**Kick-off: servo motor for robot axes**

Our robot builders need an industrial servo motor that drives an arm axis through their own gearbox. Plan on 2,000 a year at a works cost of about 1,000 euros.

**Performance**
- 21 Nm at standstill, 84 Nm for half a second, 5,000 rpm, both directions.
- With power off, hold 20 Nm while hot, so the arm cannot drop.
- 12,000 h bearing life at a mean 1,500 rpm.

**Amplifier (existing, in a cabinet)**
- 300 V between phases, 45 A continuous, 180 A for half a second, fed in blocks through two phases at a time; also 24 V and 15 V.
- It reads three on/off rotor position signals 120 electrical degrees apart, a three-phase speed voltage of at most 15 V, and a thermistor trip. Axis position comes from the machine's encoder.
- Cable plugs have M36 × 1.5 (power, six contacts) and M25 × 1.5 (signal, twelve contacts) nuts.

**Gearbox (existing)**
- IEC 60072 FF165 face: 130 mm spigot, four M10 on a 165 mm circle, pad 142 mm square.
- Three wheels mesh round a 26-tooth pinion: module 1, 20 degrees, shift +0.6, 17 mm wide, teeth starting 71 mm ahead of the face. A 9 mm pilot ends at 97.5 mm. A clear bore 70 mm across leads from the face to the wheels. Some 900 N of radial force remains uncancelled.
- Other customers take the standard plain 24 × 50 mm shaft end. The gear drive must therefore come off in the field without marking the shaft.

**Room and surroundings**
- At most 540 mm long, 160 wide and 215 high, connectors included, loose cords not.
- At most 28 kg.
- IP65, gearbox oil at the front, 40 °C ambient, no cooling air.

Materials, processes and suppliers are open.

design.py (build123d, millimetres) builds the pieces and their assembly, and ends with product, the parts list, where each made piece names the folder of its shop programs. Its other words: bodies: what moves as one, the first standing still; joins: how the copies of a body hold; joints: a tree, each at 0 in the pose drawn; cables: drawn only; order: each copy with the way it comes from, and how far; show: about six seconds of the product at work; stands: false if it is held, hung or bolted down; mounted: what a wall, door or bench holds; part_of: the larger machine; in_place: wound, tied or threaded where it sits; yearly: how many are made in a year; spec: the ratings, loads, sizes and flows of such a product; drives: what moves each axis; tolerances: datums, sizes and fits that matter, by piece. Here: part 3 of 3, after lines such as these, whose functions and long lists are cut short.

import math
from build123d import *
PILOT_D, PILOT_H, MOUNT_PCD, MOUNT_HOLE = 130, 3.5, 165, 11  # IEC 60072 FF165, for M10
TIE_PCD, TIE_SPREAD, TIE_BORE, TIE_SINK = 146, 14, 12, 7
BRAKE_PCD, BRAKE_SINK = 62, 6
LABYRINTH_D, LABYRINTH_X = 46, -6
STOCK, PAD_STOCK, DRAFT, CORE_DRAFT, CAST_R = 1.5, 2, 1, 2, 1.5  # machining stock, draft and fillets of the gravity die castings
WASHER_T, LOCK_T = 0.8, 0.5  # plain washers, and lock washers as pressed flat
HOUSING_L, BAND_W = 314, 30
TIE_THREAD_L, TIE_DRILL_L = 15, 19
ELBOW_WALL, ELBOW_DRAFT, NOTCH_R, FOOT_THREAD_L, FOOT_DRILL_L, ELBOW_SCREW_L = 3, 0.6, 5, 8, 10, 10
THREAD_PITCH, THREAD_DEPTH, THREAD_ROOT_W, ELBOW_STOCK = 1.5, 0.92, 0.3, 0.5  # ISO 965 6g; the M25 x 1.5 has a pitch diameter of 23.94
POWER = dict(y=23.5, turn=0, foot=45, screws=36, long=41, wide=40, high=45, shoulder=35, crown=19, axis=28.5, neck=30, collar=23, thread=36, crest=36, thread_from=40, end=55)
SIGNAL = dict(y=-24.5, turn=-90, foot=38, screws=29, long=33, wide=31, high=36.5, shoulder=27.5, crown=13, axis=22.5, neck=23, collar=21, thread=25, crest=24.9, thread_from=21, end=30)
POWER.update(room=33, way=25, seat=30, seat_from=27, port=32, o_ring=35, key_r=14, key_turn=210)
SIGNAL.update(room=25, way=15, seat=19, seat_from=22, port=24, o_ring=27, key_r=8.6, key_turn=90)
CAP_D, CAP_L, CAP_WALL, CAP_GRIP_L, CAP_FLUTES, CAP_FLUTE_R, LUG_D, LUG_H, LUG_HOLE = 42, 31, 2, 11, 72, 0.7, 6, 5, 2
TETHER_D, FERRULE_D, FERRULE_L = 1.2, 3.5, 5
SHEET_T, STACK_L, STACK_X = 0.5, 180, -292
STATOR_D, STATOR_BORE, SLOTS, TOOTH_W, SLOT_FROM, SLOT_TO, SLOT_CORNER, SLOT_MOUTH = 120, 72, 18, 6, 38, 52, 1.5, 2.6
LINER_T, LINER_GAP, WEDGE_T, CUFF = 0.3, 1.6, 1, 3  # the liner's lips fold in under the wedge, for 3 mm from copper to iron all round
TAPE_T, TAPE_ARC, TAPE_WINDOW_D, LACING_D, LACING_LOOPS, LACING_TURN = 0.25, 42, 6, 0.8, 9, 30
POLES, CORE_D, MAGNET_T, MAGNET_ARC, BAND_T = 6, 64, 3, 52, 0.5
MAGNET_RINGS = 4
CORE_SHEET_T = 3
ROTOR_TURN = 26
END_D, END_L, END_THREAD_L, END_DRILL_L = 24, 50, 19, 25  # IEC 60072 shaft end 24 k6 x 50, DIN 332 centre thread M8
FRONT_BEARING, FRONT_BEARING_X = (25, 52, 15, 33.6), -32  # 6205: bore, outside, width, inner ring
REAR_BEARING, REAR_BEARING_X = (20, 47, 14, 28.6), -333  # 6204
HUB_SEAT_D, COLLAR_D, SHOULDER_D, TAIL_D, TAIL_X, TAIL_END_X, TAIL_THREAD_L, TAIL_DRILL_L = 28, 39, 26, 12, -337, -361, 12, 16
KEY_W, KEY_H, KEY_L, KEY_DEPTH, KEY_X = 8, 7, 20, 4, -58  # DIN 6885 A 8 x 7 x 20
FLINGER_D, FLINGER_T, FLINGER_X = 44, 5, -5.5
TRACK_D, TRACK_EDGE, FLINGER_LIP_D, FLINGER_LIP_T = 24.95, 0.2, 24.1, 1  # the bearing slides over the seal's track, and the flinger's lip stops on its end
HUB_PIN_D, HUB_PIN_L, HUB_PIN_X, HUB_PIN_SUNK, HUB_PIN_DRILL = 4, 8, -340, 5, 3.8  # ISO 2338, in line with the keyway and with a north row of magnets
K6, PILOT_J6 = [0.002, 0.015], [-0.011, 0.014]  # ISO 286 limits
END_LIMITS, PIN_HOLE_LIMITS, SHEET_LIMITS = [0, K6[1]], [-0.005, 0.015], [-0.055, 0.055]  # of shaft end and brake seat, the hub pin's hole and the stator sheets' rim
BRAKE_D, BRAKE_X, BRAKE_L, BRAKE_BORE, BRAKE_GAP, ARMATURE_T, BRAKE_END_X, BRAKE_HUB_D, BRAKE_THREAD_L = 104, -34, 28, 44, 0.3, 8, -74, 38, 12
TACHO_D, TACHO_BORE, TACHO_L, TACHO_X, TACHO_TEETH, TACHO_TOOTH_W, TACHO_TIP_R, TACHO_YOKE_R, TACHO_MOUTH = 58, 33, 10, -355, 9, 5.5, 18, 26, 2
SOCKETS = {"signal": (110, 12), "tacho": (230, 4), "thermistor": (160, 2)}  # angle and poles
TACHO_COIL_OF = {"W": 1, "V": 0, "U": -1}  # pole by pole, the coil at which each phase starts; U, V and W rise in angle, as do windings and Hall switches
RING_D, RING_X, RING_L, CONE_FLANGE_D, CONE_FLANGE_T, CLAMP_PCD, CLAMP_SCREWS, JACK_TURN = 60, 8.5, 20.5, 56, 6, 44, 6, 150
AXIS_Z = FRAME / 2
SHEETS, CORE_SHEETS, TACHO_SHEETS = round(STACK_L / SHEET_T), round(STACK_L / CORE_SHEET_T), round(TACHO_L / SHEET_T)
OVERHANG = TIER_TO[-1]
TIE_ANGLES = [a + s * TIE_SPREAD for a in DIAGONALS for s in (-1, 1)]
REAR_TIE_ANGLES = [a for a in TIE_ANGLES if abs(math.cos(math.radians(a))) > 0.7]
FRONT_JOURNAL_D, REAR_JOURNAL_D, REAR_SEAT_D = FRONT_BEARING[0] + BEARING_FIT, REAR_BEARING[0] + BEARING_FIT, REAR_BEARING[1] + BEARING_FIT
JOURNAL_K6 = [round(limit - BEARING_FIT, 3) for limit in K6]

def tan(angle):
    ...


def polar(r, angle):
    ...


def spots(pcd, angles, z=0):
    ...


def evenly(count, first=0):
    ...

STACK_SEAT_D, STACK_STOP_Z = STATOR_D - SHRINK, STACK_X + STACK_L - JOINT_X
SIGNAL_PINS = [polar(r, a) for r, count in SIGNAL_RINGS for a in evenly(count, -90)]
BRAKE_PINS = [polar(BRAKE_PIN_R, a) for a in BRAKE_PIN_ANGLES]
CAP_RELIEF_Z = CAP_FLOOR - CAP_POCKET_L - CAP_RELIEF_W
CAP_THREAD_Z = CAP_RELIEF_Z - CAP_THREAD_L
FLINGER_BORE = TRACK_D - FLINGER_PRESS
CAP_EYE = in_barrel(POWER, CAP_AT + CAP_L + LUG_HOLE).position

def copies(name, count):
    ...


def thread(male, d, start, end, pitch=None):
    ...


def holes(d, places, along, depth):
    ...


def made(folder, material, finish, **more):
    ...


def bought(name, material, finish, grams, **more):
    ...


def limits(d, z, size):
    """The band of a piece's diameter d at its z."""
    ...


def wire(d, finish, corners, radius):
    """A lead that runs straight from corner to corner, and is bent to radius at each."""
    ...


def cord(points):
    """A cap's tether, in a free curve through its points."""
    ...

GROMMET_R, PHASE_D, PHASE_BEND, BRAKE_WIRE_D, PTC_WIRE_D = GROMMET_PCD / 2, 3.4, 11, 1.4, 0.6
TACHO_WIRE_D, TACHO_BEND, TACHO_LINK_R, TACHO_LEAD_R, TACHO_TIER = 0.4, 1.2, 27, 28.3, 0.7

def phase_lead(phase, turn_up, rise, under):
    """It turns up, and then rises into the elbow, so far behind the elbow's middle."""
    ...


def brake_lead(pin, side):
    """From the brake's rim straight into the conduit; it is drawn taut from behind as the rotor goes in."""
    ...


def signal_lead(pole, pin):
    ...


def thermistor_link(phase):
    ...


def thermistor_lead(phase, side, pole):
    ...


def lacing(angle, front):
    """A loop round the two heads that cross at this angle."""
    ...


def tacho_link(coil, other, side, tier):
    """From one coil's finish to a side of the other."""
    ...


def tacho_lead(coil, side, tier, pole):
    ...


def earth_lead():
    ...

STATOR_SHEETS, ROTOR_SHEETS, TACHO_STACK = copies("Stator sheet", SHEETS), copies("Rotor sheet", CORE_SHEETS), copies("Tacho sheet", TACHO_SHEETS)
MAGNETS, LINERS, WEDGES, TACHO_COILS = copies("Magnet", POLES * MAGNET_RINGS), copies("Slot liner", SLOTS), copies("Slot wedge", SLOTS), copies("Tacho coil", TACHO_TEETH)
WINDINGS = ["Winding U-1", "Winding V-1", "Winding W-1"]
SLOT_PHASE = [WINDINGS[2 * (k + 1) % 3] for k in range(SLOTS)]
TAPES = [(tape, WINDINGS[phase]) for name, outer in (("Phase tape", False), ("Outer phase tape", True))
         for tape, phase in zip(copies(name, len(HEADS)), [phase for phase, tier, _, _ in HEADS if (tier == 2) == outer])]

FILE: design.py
TOOTH_WRAPS, THERMISTORS, SIGNAL_CONTACTS = copies("Tooth wrap", TACHO_TEETH), copies("Thermistor", 3), copies("Signal pin", len(SIGNAL_PINS))
PLUGS = {"signal": "Signal plug-1", "tacho": "Sensor plug-1", "thermistor": "Thermistor plug-1"}
BOARD_SOCKETS = [plug.replace("plug", "socket") for plug in PLUGS.values()]
BRAKE, FRONT_RINGS, REAR_RINGS = ["Brake magnet-1", "Brake armature-1"], ["Front bearing inner-1", "Front bearing outer-1"], ["Rear bearing inner-1", "Rear bearing outer-1"]
POWER_CONTACTS = [*copies("Power pin", 3), "Earth pin-1", *copies("Brake pin", 2)]
BRAKE_NAME = "permanent-magnet holding brake 32 N m, 27 N m at 100 C, 24 V DC 22 W, 104 x 42, with flying leads"
FRONT, REAR, UP = [1, 0, 0], [-1, 0, 0], [0, 0, 1]
BLACK = "#2a2b2d paint"


def put(names, way, travel):
    return {"put": [names] if isinstance(names, str) else names, "from": way, "travel": travel}


def outward(angle):
    return [0, *polar(1, angle)]


def foot_screws(e, first):
    """The two screws beside the barrel slip in under its neck."""
    return [*({"put": [f"Elbow screw-{first + k}"], "path": [[0, 0, ELBOW_SCREW_L], [*polar(8, e["turn"] + side), 0], [0, 0, 40]]} for k, side in enumerate((90, -90))),
            put([f"Elbow screw-{first + 2}", f"Elbow screw-{first + 3}"], UP, 50)]


product = {
    "name": "Brushless servo motor with brake, tachogenerator and pinion",
    "yearly": 2000,
    # Joint faces, seats and threads are masked from the paint, so shields, housing, cover and elbows are one with the earth screw.
    # Screws that have no lock washer are set with thread locker.
    "pieces": {
        "Housing": made("housing", "aluminium 6063-T6", BLACK, threads=holes(6, spots(TIE_PCD, TIE_ANGLES, HOUSING_L), (0, 0, -1), TIE_THREAD_L) + holes(6, spots(TIE_PCD, REAR_TIE_ANGLES), (0, 0, 1), TIE_THREAD_L)),
        "Front shield": made("front_shield", "aluminium A356", BLACK, inside="aluminium"),
        "Rear shield": made("rear_shield", "aluminium A356", BLACK),
        "Rear cover": made("rear_cover", "aluminium A356", BLACK),
        "Front screw": {"bought": "ISO4762 M6x20"},
        "Rear screw": {"bought": "ISO4762 M6x60"},
        "Cover screw": {"bought": "ISO4762 M4x12"},
        "Shield O-ring": {"bought": "ORING 120x2", "material": "rubber FKM"},
        "Cover O-ring": {"bought": "ORING 122x2", "material": "rubber FKM"},
        "Shaft seal": bought("radial shaft seal DIN 3760 A 25 x 40 x 7", "rubber FKM", "#4a3226 rubber", 9),
        "Rating plate": made("rating_plate", "aluminium 5052-H32", "aluminium"),
        "Drive rivet": bought("grooved drive rivet ISO 8746 2 x 4", "steel", "zinc steel", 0.2),
        "Label": made("label", "PET", "#8a5a58 plastic"),
        "Stator sheet": made("stator_sheet", "electrical steel M400-50A", "steel"),
        "Slot liner": bought("aramid paper slot liner 0.3, class H", "aramid paper", "#e8dfc0 plastic", 2),

        "Slot wedge": bought("glass-epoxy slot wedge 7.5 x 1", "glass-epoxy", "#b9a45c plastic", 2.6),
        **{name[:-2]: bought("enamelled copper winding wire 1.0, class H, impregnated", "copper", "copper", 880) for name in WINDINGS},
        **{name: bought("aramid phase insulation tape 0.25, class H", "aramid paper", "#e8dfc0 plastic", 0.4) for name in ("Phase tape", "Outer phase tape")},
        "Brake conduit": bought("glass-epoxy tube 5 x 4, class H", "glass-epoxy", "#b9a45c plastic", 3.5),
        "Star link": bought("copper wire 4 mm2 in glass sleeving", "copper", "#e8dfc0 plastic", 4),
        "Thermistor": bought("PTC thermistor 155 C, one of a DIN 44082 triplet, sleeved", "ceramic", "#2b4fa0 plastic", 0.1),
        "Shaft": made("shaft", "steel C45", "steel"),
        "Rotor sheet": made("rotor_sheet", "steel DC01", "steel"),
        "Balance ring": made("balance_ring", "aluminium 6061-T6", "aluminium"),
        "Magnet": bought("Sm2Co17 magnet segment R35 x R32 x 45, 52 degrees", "samarium-cobalt", "nickel", 34),
        "Rotor band": bought("resin-impregnated glass banding tape", "glass-epoxy", "#b9a45c plastic", 38),
        "Key": bought("parallel key DIN 6885 A 8 x 7 x 20", "steel", "steel", 8),
        "Brake magnet": bought(BRAKE_NAME, "steel", "zinc steel", 1050, threads=holes(4, spots(BRAKE_PCD, evenly(4)), (0, 0, -1), BRAKE_THREAD_L)),
        "Brake armature": bought(BRAKE_NAME, "steel", "blackened steel", 520),
        "Brake screw": {"bought": "ISO4762 M4x35"},
        "Sealing ring": bought("copper sealing ring DIN 7603 A 4 x 8 x 1", "copper", "copper", 0.3),
        "Shim": bought("shim ring DIN 988 42 x 52 x 0.5", "steel", "steel", 2.9),
        # Both bearings are 2RS with FKM seals, clearance C3, and filled with polyurea grease for 160 C.
        "Front bearing inner": {"bought": "BEARING 6205", "grams": 40},
        "Front bearing outer": {"bought": "BEARING 6205", "grams": 88},
        "Rear bearing inner": {"bought": "BEARING 6204", "grams": 33},
        "Rear bearing outer": {"bought": "BEARING 6204", "grams": 73},
        "Front circlip": bought("circlip DIN 471 25 x 1.2", "spring steel", "blackened steel", 2, flexible=True),
        "Rear circlip": bought("circlip DIN 471 20 x 1.2", "spring steel", "blackened steel", 1.3, flexible=True),
        "Wave spring": bought("wave spring 46.5 x 40, free height 6.5, 200 N at 4", "spring steel", "blackened steel", 5),
        "Bearing O-ring": {"bought": "ORING 46.5x1.5", "material": "rubber FKM"},
        "Hub pin": {"bought": "ISO2338 4x8"},
        "Flinger": made("flinger", "free-cutting steel 11SMnPb30", "zinc steel"),
        "Feedback hub": made("feedback_hub", "free-cutting steel 11SMnPb30", "steel"),
        "Hub washer": {"bought": "DIN137 M5"},
        "Hub screw": {"bought": "ISO4762 M5x16"},
        "Tacho magnet": bought("six-pole ring magnet 32 x 26 x 8, sleeved, with a flat in its bore", "samarium-cobalt", "nickel", 18),
        "Sensor magnet": bought("six-pole ferrite ring magnet 24 x 18 x 4, with a flat in its bore", "ferrite", "dark grey plastic", 4),
        "Tacho carrier": made("tacho_carrier", "aluminium 6061-T6", "aluminium"),
        "Timing washer": {"bought": "ISO7089 M4"},
        "Spring washer": {"bought": "DIN137 M4"},
        "Timing screw": {"bought": "ISO4762 M4x12"},
        "Tacho sheet": made("tacho_sheet", "electrical steel M400-50A", "steel"),
        "Tooth wrap": bought("aramid insulation tape 0.3, class H", "aramid paper", "#e8dfc0 plastic", 0.1),
        "Tacho coil": bought("enamelled copper winding wire 0.4", "copper", "copper", 2.2),
        "Magnetic screen": made("magnetic_screen", "steel DC01", "zinc steel"),
        "Spacer": bought("brass spacer 3.2 x 6 x 8", "brass", "brass", 1.4),
        "Feedback board": made("feedback_board", "FR4", "green plastic"),
        "Board screw": {"bought": "ISO4762 M3x16"},
        "Hall switch": bought("Hall latch DRV5013AD, 2.5 to 38 V, TO-92S", "plastic", "black plastic", 0.1),
        "Signal socket": bought("Molex DuraClik 502352 socket, 12 poles, 125 C", "PA9T", "white plastic", 1.5),
        "Signal plug": bought("Molex DuraClik 560123 plug with contacts, 12 poles, 125 C", "PBT", "white plastic", 1.2),
        "Sensor socket": bought("Molex DuraClik 502352 socket, 4 poles, 125 C", "PA9T", "white plastic", 0.6),
        "Sensor plug": bought("Molex DuraClik 560123 plug with contacts, 4 poles, 125 C", "PBT", "white plastic", 0.5),
        "Thermistor socket": bought("Molex DuraClik 502352 socket, 2 poles, 125 C", "PA9T", "white plastic", 0.4),
        "Thermistor plug": bought("Molex DuraClik 560123 plug with contacts, 2 poles, 125 C", "PBT", "white plastic", 0.3),
        "Grommet": bought("rubber grommet 4.5 x 8 x 5", "silicone", "black rubber", 0.4),
        "Edge grommet": bought("silicone edge grommet strip for a 5 mm wall", "silicone", "black rubber", 1.6),
        "Earth lug": bought("crimp ring terminal M4, 4 mm2, 90 degrees", "copper", "tin", 1.5),
        "Earth washer": {"bought": "DIN137 M4"},
        "Earth screw": {"bought": "ISO4762 M4x8"},
        "Power O-ring": {"bought": "ORING 35x1.5", "material": "rubber FKM"},
        "Signal O-ring": {"bought": "ORING 27x1.5", "material": "rubber FKM"},
        "Power elbow": made("power_elbow", "aluminium A380", BLACK, threads=[thread(True, POWER["thread"], (POWER["end"], 0, POWER["axis"]), (POWER["thread_from"], 0, POWER["axis"]), THREAD_PITCH)]),
        "Signal elbow": made("signal_elbow", "aluminium A380", BLACK),
        "Elbow screw": bought("pan head screw M4 x 10 with captive toothed washer, DIN 6900", "steel", "blackened steel", 2, threads=[thread(True, 4, (0, 0, 0), (0, 0, LOCK_T - ELBOW_SCREW_L))]),
        "Power insert": made("power_insert", "PBT-GF30 V0", "#141820 plastic"),
        "Signal insert": made("signal_insert", "PBT-GF30 V0", "#141820 plastic"),
        "Power pin": bought("crimp pin contact 3.6 mm with retaining lances, 55 A, gold-plated", "brass", "gold", 2.8),
        "Earth pin": bought("leading crimp pin contact 3.6 mm with retaining lances, 55 A, gold-plated", "brass", "gold", 3),
        "Brake pin": bought("long crimp pin contact 1 mm with retaining lances, 7 A, gold-plated", "brass", "gold", 0.3),
        "Signal pin": bought("crimp pin contact 1 mm with retaining lances, 7 A, gold-plated", "brass", "gold", 0.3),
        "Insert ring": bought("snap ring for a 30 mm bore, SB 30", "spring steel", "blackened steel", 1.2, flexible=True),
        "Cord ferrule": bought("crimp ferrule for 1.2 cord", "aluminium", "dark grey plastic", 0.1),
        "Cap seal": made("cap_seal", "rubber NBR", "black rubber"),
        "Cap": made("cap", "PA6-GF30", "#2a2b2d plastic", threads=[thread(False, POWER["thread"], (0, 0, CAP_THREAD_Z), (0, 0, CAP_RELIEF_Z), THREAD_PITCH)]),
        "Adapter": made("adapter", "alloy steel 42CrMo4", "steel"),
        "Pinion": made("pinion", "case-hardening steel 16MnCr5", "steel"),
        "Clamp ring": made("clamp_ring", "alloy steel 42CrMo4", "steel"),
        "Clamp cone": made("clamp_cone", "alloy steel 42CrMo4", "steel"),
        "Clamp screw": {"bought": "ISO4017 M6x18", "finish": "blackened steel"},
    },
    "tolerances": {
        "Shaft": {"features": [limits(END_D, END_L / 2, END_LIMITS), limits(TRACK_D, LABYRINTH_X, "js6"), limits(HUB_SEAT_D, KEY_X, END_LIMITS),
                               limits(FRONT_JOURNAL_D, FRONT_BEARING_X + FRONT_BEARING[2] / 2, JOURNAL_K6), limits(REAR_JOURNAL_D, REAR_BEARING_X + REAR_BEARING[2] / 2, JOURNAL_K6),
                               {"at": [(TAIL_D - HUB_PIN_SUNK) / 2, 0, HUB_PIN_X], "size": PIN_HOLE_LIMITS}]},
        "Flinger": {"features": [limits(FLINGER_BORE, FLINGER_T / 2, "JS7")]},
        "Housing": {"features": [limits(STACK_SEAT_D, HOUSING_L / 2, "JS7")]},
        "Stator sheet": {"features": [limits(STATOR_D, SHEET_T / 2, SHEET_LIMITS)]},
        "Front shield": {"features": [limits(PILOT_D, PILOT_H / 2, PILOT_J6)]},
    },
    "bodies": {
        "stator": ["Housing-1"],
        "rotor": ["Shaft-1", *ROTOR_SHEETS, *MAGNETS, *copies("Balance ring", 2), "Rotor band-1", "Key-1", "Brake armature-1", "Front bearing inner-1", "Rear bearing inner-1", "Front circlip-1", "Rear circlip-1",
                  "Flinger-1", "Hub pin-1", "Feedback hub-1", "Hub washer-1", "Hub screw-1", "Tacho magnet-1", "Sensor magnet-1", "Adapter-1", "Pinion-1", "Clamp ring-1", "Clamp cone-1", *copies("Clamp screw", CLAMP_SCREWS)],
    },
    "joins": [
        *[[a, b, "glue"] for stack in (STATOR_SHEETS, TACHO_STACK) for a, b in zip(stack, stack[1:])],  # bonding varnish
        *[[sheet, "Housing-1", "press"] for sheet in STATOR_SHEETS],  # the housing is shrunk on
        ["Brake conduit-1", "Housing-1", "glue"],
        *[[liner, other, "glue"] for liner, wedge, phase in zip(LINERS, WEDGES, SLOT_PHASE) for other in (STATOR_SHEETS[0], wedge, phase)],  # the impregnating resin bonds each liner to every sheet
        *[["Star link-1", phase, "solder"] for phase in WINDINGS],  # silver-brazed with a torch
        *[[piece, phase, "glue"] for piece, phase in (*TAPES, *zip(THERMISTORS, WINDINGS))],  # the impregnating resin
        *[[piece, "Shaft-1", "press"] for piece in (*ROTOR_SHEETS, *copies("Balance ring", 2), "Brake armature-1", "Front bearing inner-1", "Rear bearing inner-1", "Flinger-1", "Hub pin-1")],  # sheets and rings sit on a knurl
        *[[magnet, ROTOR_SHEETS[int((k // POLES + 0.5) * CORE_SHEETS / MAGNET_RINGS)], "glue"] for k, magnet in enumerate(MAGNETS)],  # and to every other sheet under it
        *[["Rotor band-1", magnet, "glue"] for magnet in MAGNETS[::POLES]],  # wound under tension and cured onto all of them
        ["Front circlip-1", "Shaft-1", "snap"], ["Rear circlip-1", "Shaft-1", "snap"],
        ["Shaft seal-1", "Front shield-1", "press"],
        ["Tacho magnet-1", "Feedback hub-1", "glue"], ["Sensor magnet-1", "Feedback hub-1", "glue"],
        *[[sheet, "Tacho carrier-1", "glue"] for sheet in TACHO_STACK],
        *[[wrap, other, "glue"] for wrap, coil in zip(TOOTH_WRAPS, TACHO_COILS) for other in (TACHO_STACK[0], coil)],  # varnished to the whole tooth
        *[[part, "Feedback board-1", "solder"] for part in (*copies("Hall switch", 3), *BOARD_SOCKETS)],
        *[[plug, socket, "press"] for plug, socket in zip(PLUGS.values(), BOARD_SOCKETS)],  # held by contact springs and a latch, and pulled by hand
        ["Insert ring-1", "Power elbow-1", "snap"], ["Signal insert-1", "Signal elbow-1", "glue"],
        *[[pin, "Power insert-1", "snap"] for pin in POWER_CONTACTS],
        *[[pin, "Signal insert-1", "snap"] for pin in SIGNAL_CONTACTS],
        *[[rivet, "Rear shield-1", "press"] for rivet in copies("Drive rivet", 4)],
        ["Label-1", "Housing-1", "glue"], ["Cap seal-1", "Cap-1", "glue"],
        ["Pinion-1", "Adapter-1", "press"],
        ["Clamp cone-1", "Adapter-1", "press"], ["Adapter-1", "Shaft-1", "press"],  # both slide on by hand, and grip only while the shrink disc's six screws clamp them
    ],
    "joints": [{"name": "shaft", "type": "hinge", "on": "stator", "moves": "rotor", "at": [0, 0, AXIS_Z], "axis": FRONT}],
    "drives": [{"joint": "shaft", "by": ["Winding U-1", "Rotor band-1"], "rated": 21, "peak": 84, "speed": 30000, "brake": True}],  # all three windings drive the magnets under the band
    # Supply, all from the amplifier in its cabinet, which has the fuses and the current limit, trips on the thermistors, and whose stop circuit cuts the phases and drops the brake:
    #   phases, 300 V, 41 A at standstill, 180 A for half a second: three power pins, a 4 mm2 class H lead to each winding, joined by the star link; 0.51 N m an ampere, 270 V at 5000 rpm
    #   earth: the earth pin, a 4 mm2 lead to the earth screw
    #   brake, 24 V, 0.9 A: the two brake pins, the brake's own two leads through the conduit
    #   feedback, 15 V, 50 mA: twelve signal pins, twelve wires to the board's plug, for supply, ground, three Hall switches,
    #   three tachogenerator phases of three coils each (2.7 V at 1000 rpm) and their star point, a PTC in each phase, all three in series, and the screen
    # From one Hall edge to the next, the amplifier reads one tachogenerator phase against the star point, and closes the speed loop with it; the axis takes its position from the machine's own encoder.
    # The leads to the pins are drawn without the 60 mm of slack, laid in the rear shield, that lets the inserts be wired outside the elbows
    "cables": [
        wire(PHASE_D, "black rubber", phase_lead(0, 1, 1, 3), PHASE_BEND),
        wire(PHASE_D, "brown rubber", phase_lead(1, 7, 7, 3), PHASE_BEND),
        wire(PHASE_D, "grey rubber", phase_lead(2, -4, 3, 9), PHASE_BEND),
        wire(PHASE_D, "green rubber", earth_lead(), PHASE_BEND),
        wire(BRAKE_WIRE_D, "red rubber", brake_lead(BRAKE_PINS[1], -1), 5),
        wire(BRAKE_WIRE_D, "blue rubber", brake_lead(BRAKE_PINS[0], 1), 5),
        *[wire(1, "white plastic", signal_lead(pole, pin), 5) for pole, pin in enumerate(sorted(SIGNAL_PINS))],
        *[wire(PTC_WIRE_D, "yellow plastic", corners, 2) for corners in (thermistor_lead(0, -1, 1), thermistor_link(0), thermistor_link(1), thermistor_lead(2, 1, 0))],
        *[wire(TACHO_WIRE_D, "copper", tacho_link(coil, coil + 3, -1, (coil + 1) % 3), TACHO_BEND) for coil in range(-1, 5)],
        *[wire(TACHO_WIRE_D, "copper", tacho_link(coil, coil + 1, 1, 3), TACHO_BEND) for coil in (5, 6)],  # the star point joins the three last finishes
        *[wire(TACHO_WIRE_D, "grey plastic", tacho_lead(coil, -1, coil + 1, pole), TACHO_BEND) for pole, coil in enumerate(TACHO_COIL_OF.values())],
        wire(TACHO_WIRE_D, "grey plastic", tacho_lead(7 - TACHO_TEETH, 1, 3, 3), TACHO_BEND),
        *[wire(LACING_D, "white plastic", lacing(angle, front), 3 * LACING_D) for front in (False, True) for angle in evenly(LACING_LOOPS, LACING_TURN)],  # glass lacing cord
        cord([(-336, 2, 150), (-331, -3, 160), (-329, -11, 180), (-326, -7, 194), (-320, 6, 202), (-311, 16, 204), (-299.5, 29, 196), (-294.5, 34, 185), (-296, 31, 175.5),
              *[CAP_EYE + (0, y, 0) for y in (2, -2, -LUG_D / 2 - FERRULE_L - 1)]]),
        cord([(-339.5, -42, 149.5), (-333, -48, 146), (-328, -62, 131), (-326, -73, 113), (-329, -81, 78), (-330, -92, 50), (-327, -113, 17), (-322, -134, 3), (-324, -151, 0.7)]),
    ],
    "order": [
        {"put": STATOR_SHEETS[:1]},
        *[put(sheet, FRONT, 1) for sheet in STATOR_SHEETS[1:]],
        put(LINERS, FRONT, STACK_L + 10),
        *[{"put": [phase], "in_place": "wound"} for phase in WINDINGS],
        put(WEDGES, FRONT, STACK_L + 2 * CUFF + OVERHANG),
        *[{"put": [tape for tape, on in TAPES if on == phase], "in_place": "wound"} for phase in WINDINGS],
        put("Star link-1", REAR, 20),
        put(THERMISTORS, REAR, 40),
        {"group": "housing", "steps": [{"put": ["Housing-1"]}, put("Brake conduit-1", FRONT, 300)]},
        put("@housing", FRONT, 800),  # lowered hot over the upright, impregnated stack, whose notch the conduit follows
        {"group": "rotor", "steps": [
            {"put": ["Shaft-1"]},
            put("Balance ring-1", REAR, 260),
            *[put(ROTOR_SHEETS[k], REAR, STACK_X + (k + 2) * CORE_SHEET_T - TAIL_END_X) for k in reversed(range(CORE_SHEETS))],
            put("Balance ring-2", REAR, 80),
            *[put(magnet, outward(ROTOR_TURN + 360 * k / POLES), 20) for k, magnet in enumerate(MAGNETS)],  # in a fixture that locates on the keyway
            {"put": ["Rotor band-1"], "in_place": "wound"},
            put("Key-1", outward(ROTOR_TURN), 20),
            put(BRAKE, FRONT, 130),
            put("Shim-1", FRONT, 100),
            put(FRONT_RINGS, FRONT, 100),
            put("Front circlip-1", FRONT, 80),
            put(REAR_RINGS, REAR, 60),
            put("Rear circlip-1", REAR, 40),
            put("Hub pin-1", outward(ROTOR_TURN), 20),
            {"group": "front", "steps": [{"put": ["Front shield-1"]}, put("Shield O-ring-1", REAR, 20), put("Shim-2", REAR, 30)]},
            put("@front", FRONT, 100),
            put(copies("Sealing ring", 4), FRONT, 20),
            put(copies("Brake screw", 4), FRONT, 50)]},
        put("@rotor", FRONT, 380),  # between two centres in the shaft's ends, which hold it clear of the bore against the magnets' pull until both shields are on
        put(copies("Front screw", 8), FRONT, 40),
        {"group": "rear", "steps": [
            {"put": ["Rear shield-1"]},
            put(["Grommet-1", "Edge grommet-1"], FRONT, 30),
            put("Wave spring-1", FRONT, 30),
            put("Bearing O-ring-1", FRONT, 20),
            put("Shield O-ring-2", FRONT, 20)]},
        put("@rear", REAR, 60),
        put(copies("Rear screw", 4), REAR, 70),
        put("Shaft seal-1", FRONT, 70),
        put("Flinger-1", FRONT, 70),  # drawn on by the M8 thread in the shaft, so that the bearing takes none of the force; a collet puller takes it off by its rim
        put("Earth lug-1", REAR, 50),
        put("Earth washer-1", REAR, 50),
        put("Earth screw-1", REAR, 60),
        {"group": "feedback rotor", "steps": [{"put": ["Feedback hub-1"]}, put("Tacho magnet-1", REAR, 30), put("Sensor magnet-1", REAR, 10)]},
        put("@feedback rotor", REAR, 60),
        put("Hub washer-1", REAR, 30),
        put("Hub screw-1", REAR, 40),
        {"group": "feedback stator", "steps": [
            {"put": TACHO_STACK[:1]},
            *[put(sheet, FRONT, 5) for sheet in TACHO_STACK[1:]],
            {"put": TOOTH_WRAPS, "in_place": "wound"},
            {"put": TACHO_COILS, "in_place": "wound"},
            put("Tacho carrier-1", FRONT, 30)]},
        put("@feedback stator", REAR, 50),
        put(copies("Timing washer", 3), REAR, 50),
        put(copies("Spring washer", 3), REAR, 50),
        put(copies("Timing screw", 3), REAR, 55),
        put("Magnetic screen-1", REAR, 40),
        put(copies("Spacer", 3), REAR, 30),
        {"group": "board", "steps": [{"put": ["Feedback board-1"]}, put(copies("Hall switch", 3), FRONT, 10), put(BOARD_SOCKETS, REAR, 10)]},
        put("@board", REAR, 30),
        put(copies("Board screw", 3), REAR, 40),
        put(["Power O-ring-1", "Signal O-ring-1"], UP, 20),
        put("Power elbow-1", UP, 30),  # over the leads, whose contacts are drawn out through its barrel
        *foot_screws(POWER, 1),
        {"group": "power insert", "steps": [{"put": ["Power insert-1"]}, put(POWER_CONTACTS, REAR, 40)]},  # a release sleeve frees them again
        put("@power insert", FRONT, 50),
        put("Insert ring-1", FRONT, 20),
        {"group": "signal connector", "steps": [
            {"put": ["Signal insert-1"]}, put(SIGNAL_CONTACTS, [0, 1, 0], 30), put("Signal elbow-1", [0, 1, 0], 30)]},
        put("@signal connector", UP, 60),
        *foot_screws(SIGNAL, 5),
        *[{"put": [plug], "path": [[0, *polar(8, SOCKETS[name][0])], [-30, 0, 0]]} for name, plug in PLUGS.items()],
        {"group": "cover", "steps": [{"put": ["Rear cover-1"]}, put("Cover O-ring-1", FRONT, 20)]},
        put("@cover", REAR, 30),
        put(copies("Cover screw", 4), REAR, 30),
        {"group": "cap", "steps": [{"put": ["Cap-1"]}, put("Cap seal-1", REAR, 40)]},
        put("@cap", FRONT, 40),
        put("Cord ferrule-1", [0, -1, 0], 20),
        put("Rating plate-1", [-tan(DRAFT), 1, 0], 20),
        put(copies("Drive rivet", 4), [-tan(DRAFT), 1, 0], 20),
        put("Label-1", UP, 20),
        {"group": "shrink disc", "steps": [{"put": ["Clamp ring-1"]}, put("Clamp cone-1", FRONT, 30), put(copies("Clamp screw", CLAMP_SCREWS), FRONT, 30)]},  # left loose until it sits on the shaft
        {"group": "adapter", "steps": [{"put": ["Adapter-1"]}, put("Pinion-1", FRONT, 30), put("@shrink disc", REAR, 40)]},
        put("@adapter", FRONT, 60),
    ],
    "show": [{"move": {"shaft": 720}, "seconds": 2}, {"move": {"shaft": 630}, "seconds": 1}, {"move": {"shaft": -360}, "seconds": 2}, {"move": {"shaft": 0}, "seconds": 1}],
    "stands": False,  # at work it is bolted to a gearbox by its flange; unbolted, it lies steady on its side
    "mounted": ["Front shield-1"],
    "part_of": "robot axis",
    "spec": {"grams": 23000, "size": [490, 142, 195], "ip": 65, "volts": 300,
             "mates": [["Front shield-1", "PCD 165"]],
             "loads": [{"joint": "shaft", "newton_metres": 84}, {"on": "Pinion-1", "newtons": 900, "way": [0, 0, -1]}]},  # the gearbox bears on the pinion from several sides, so most of the tooth force cancels
}
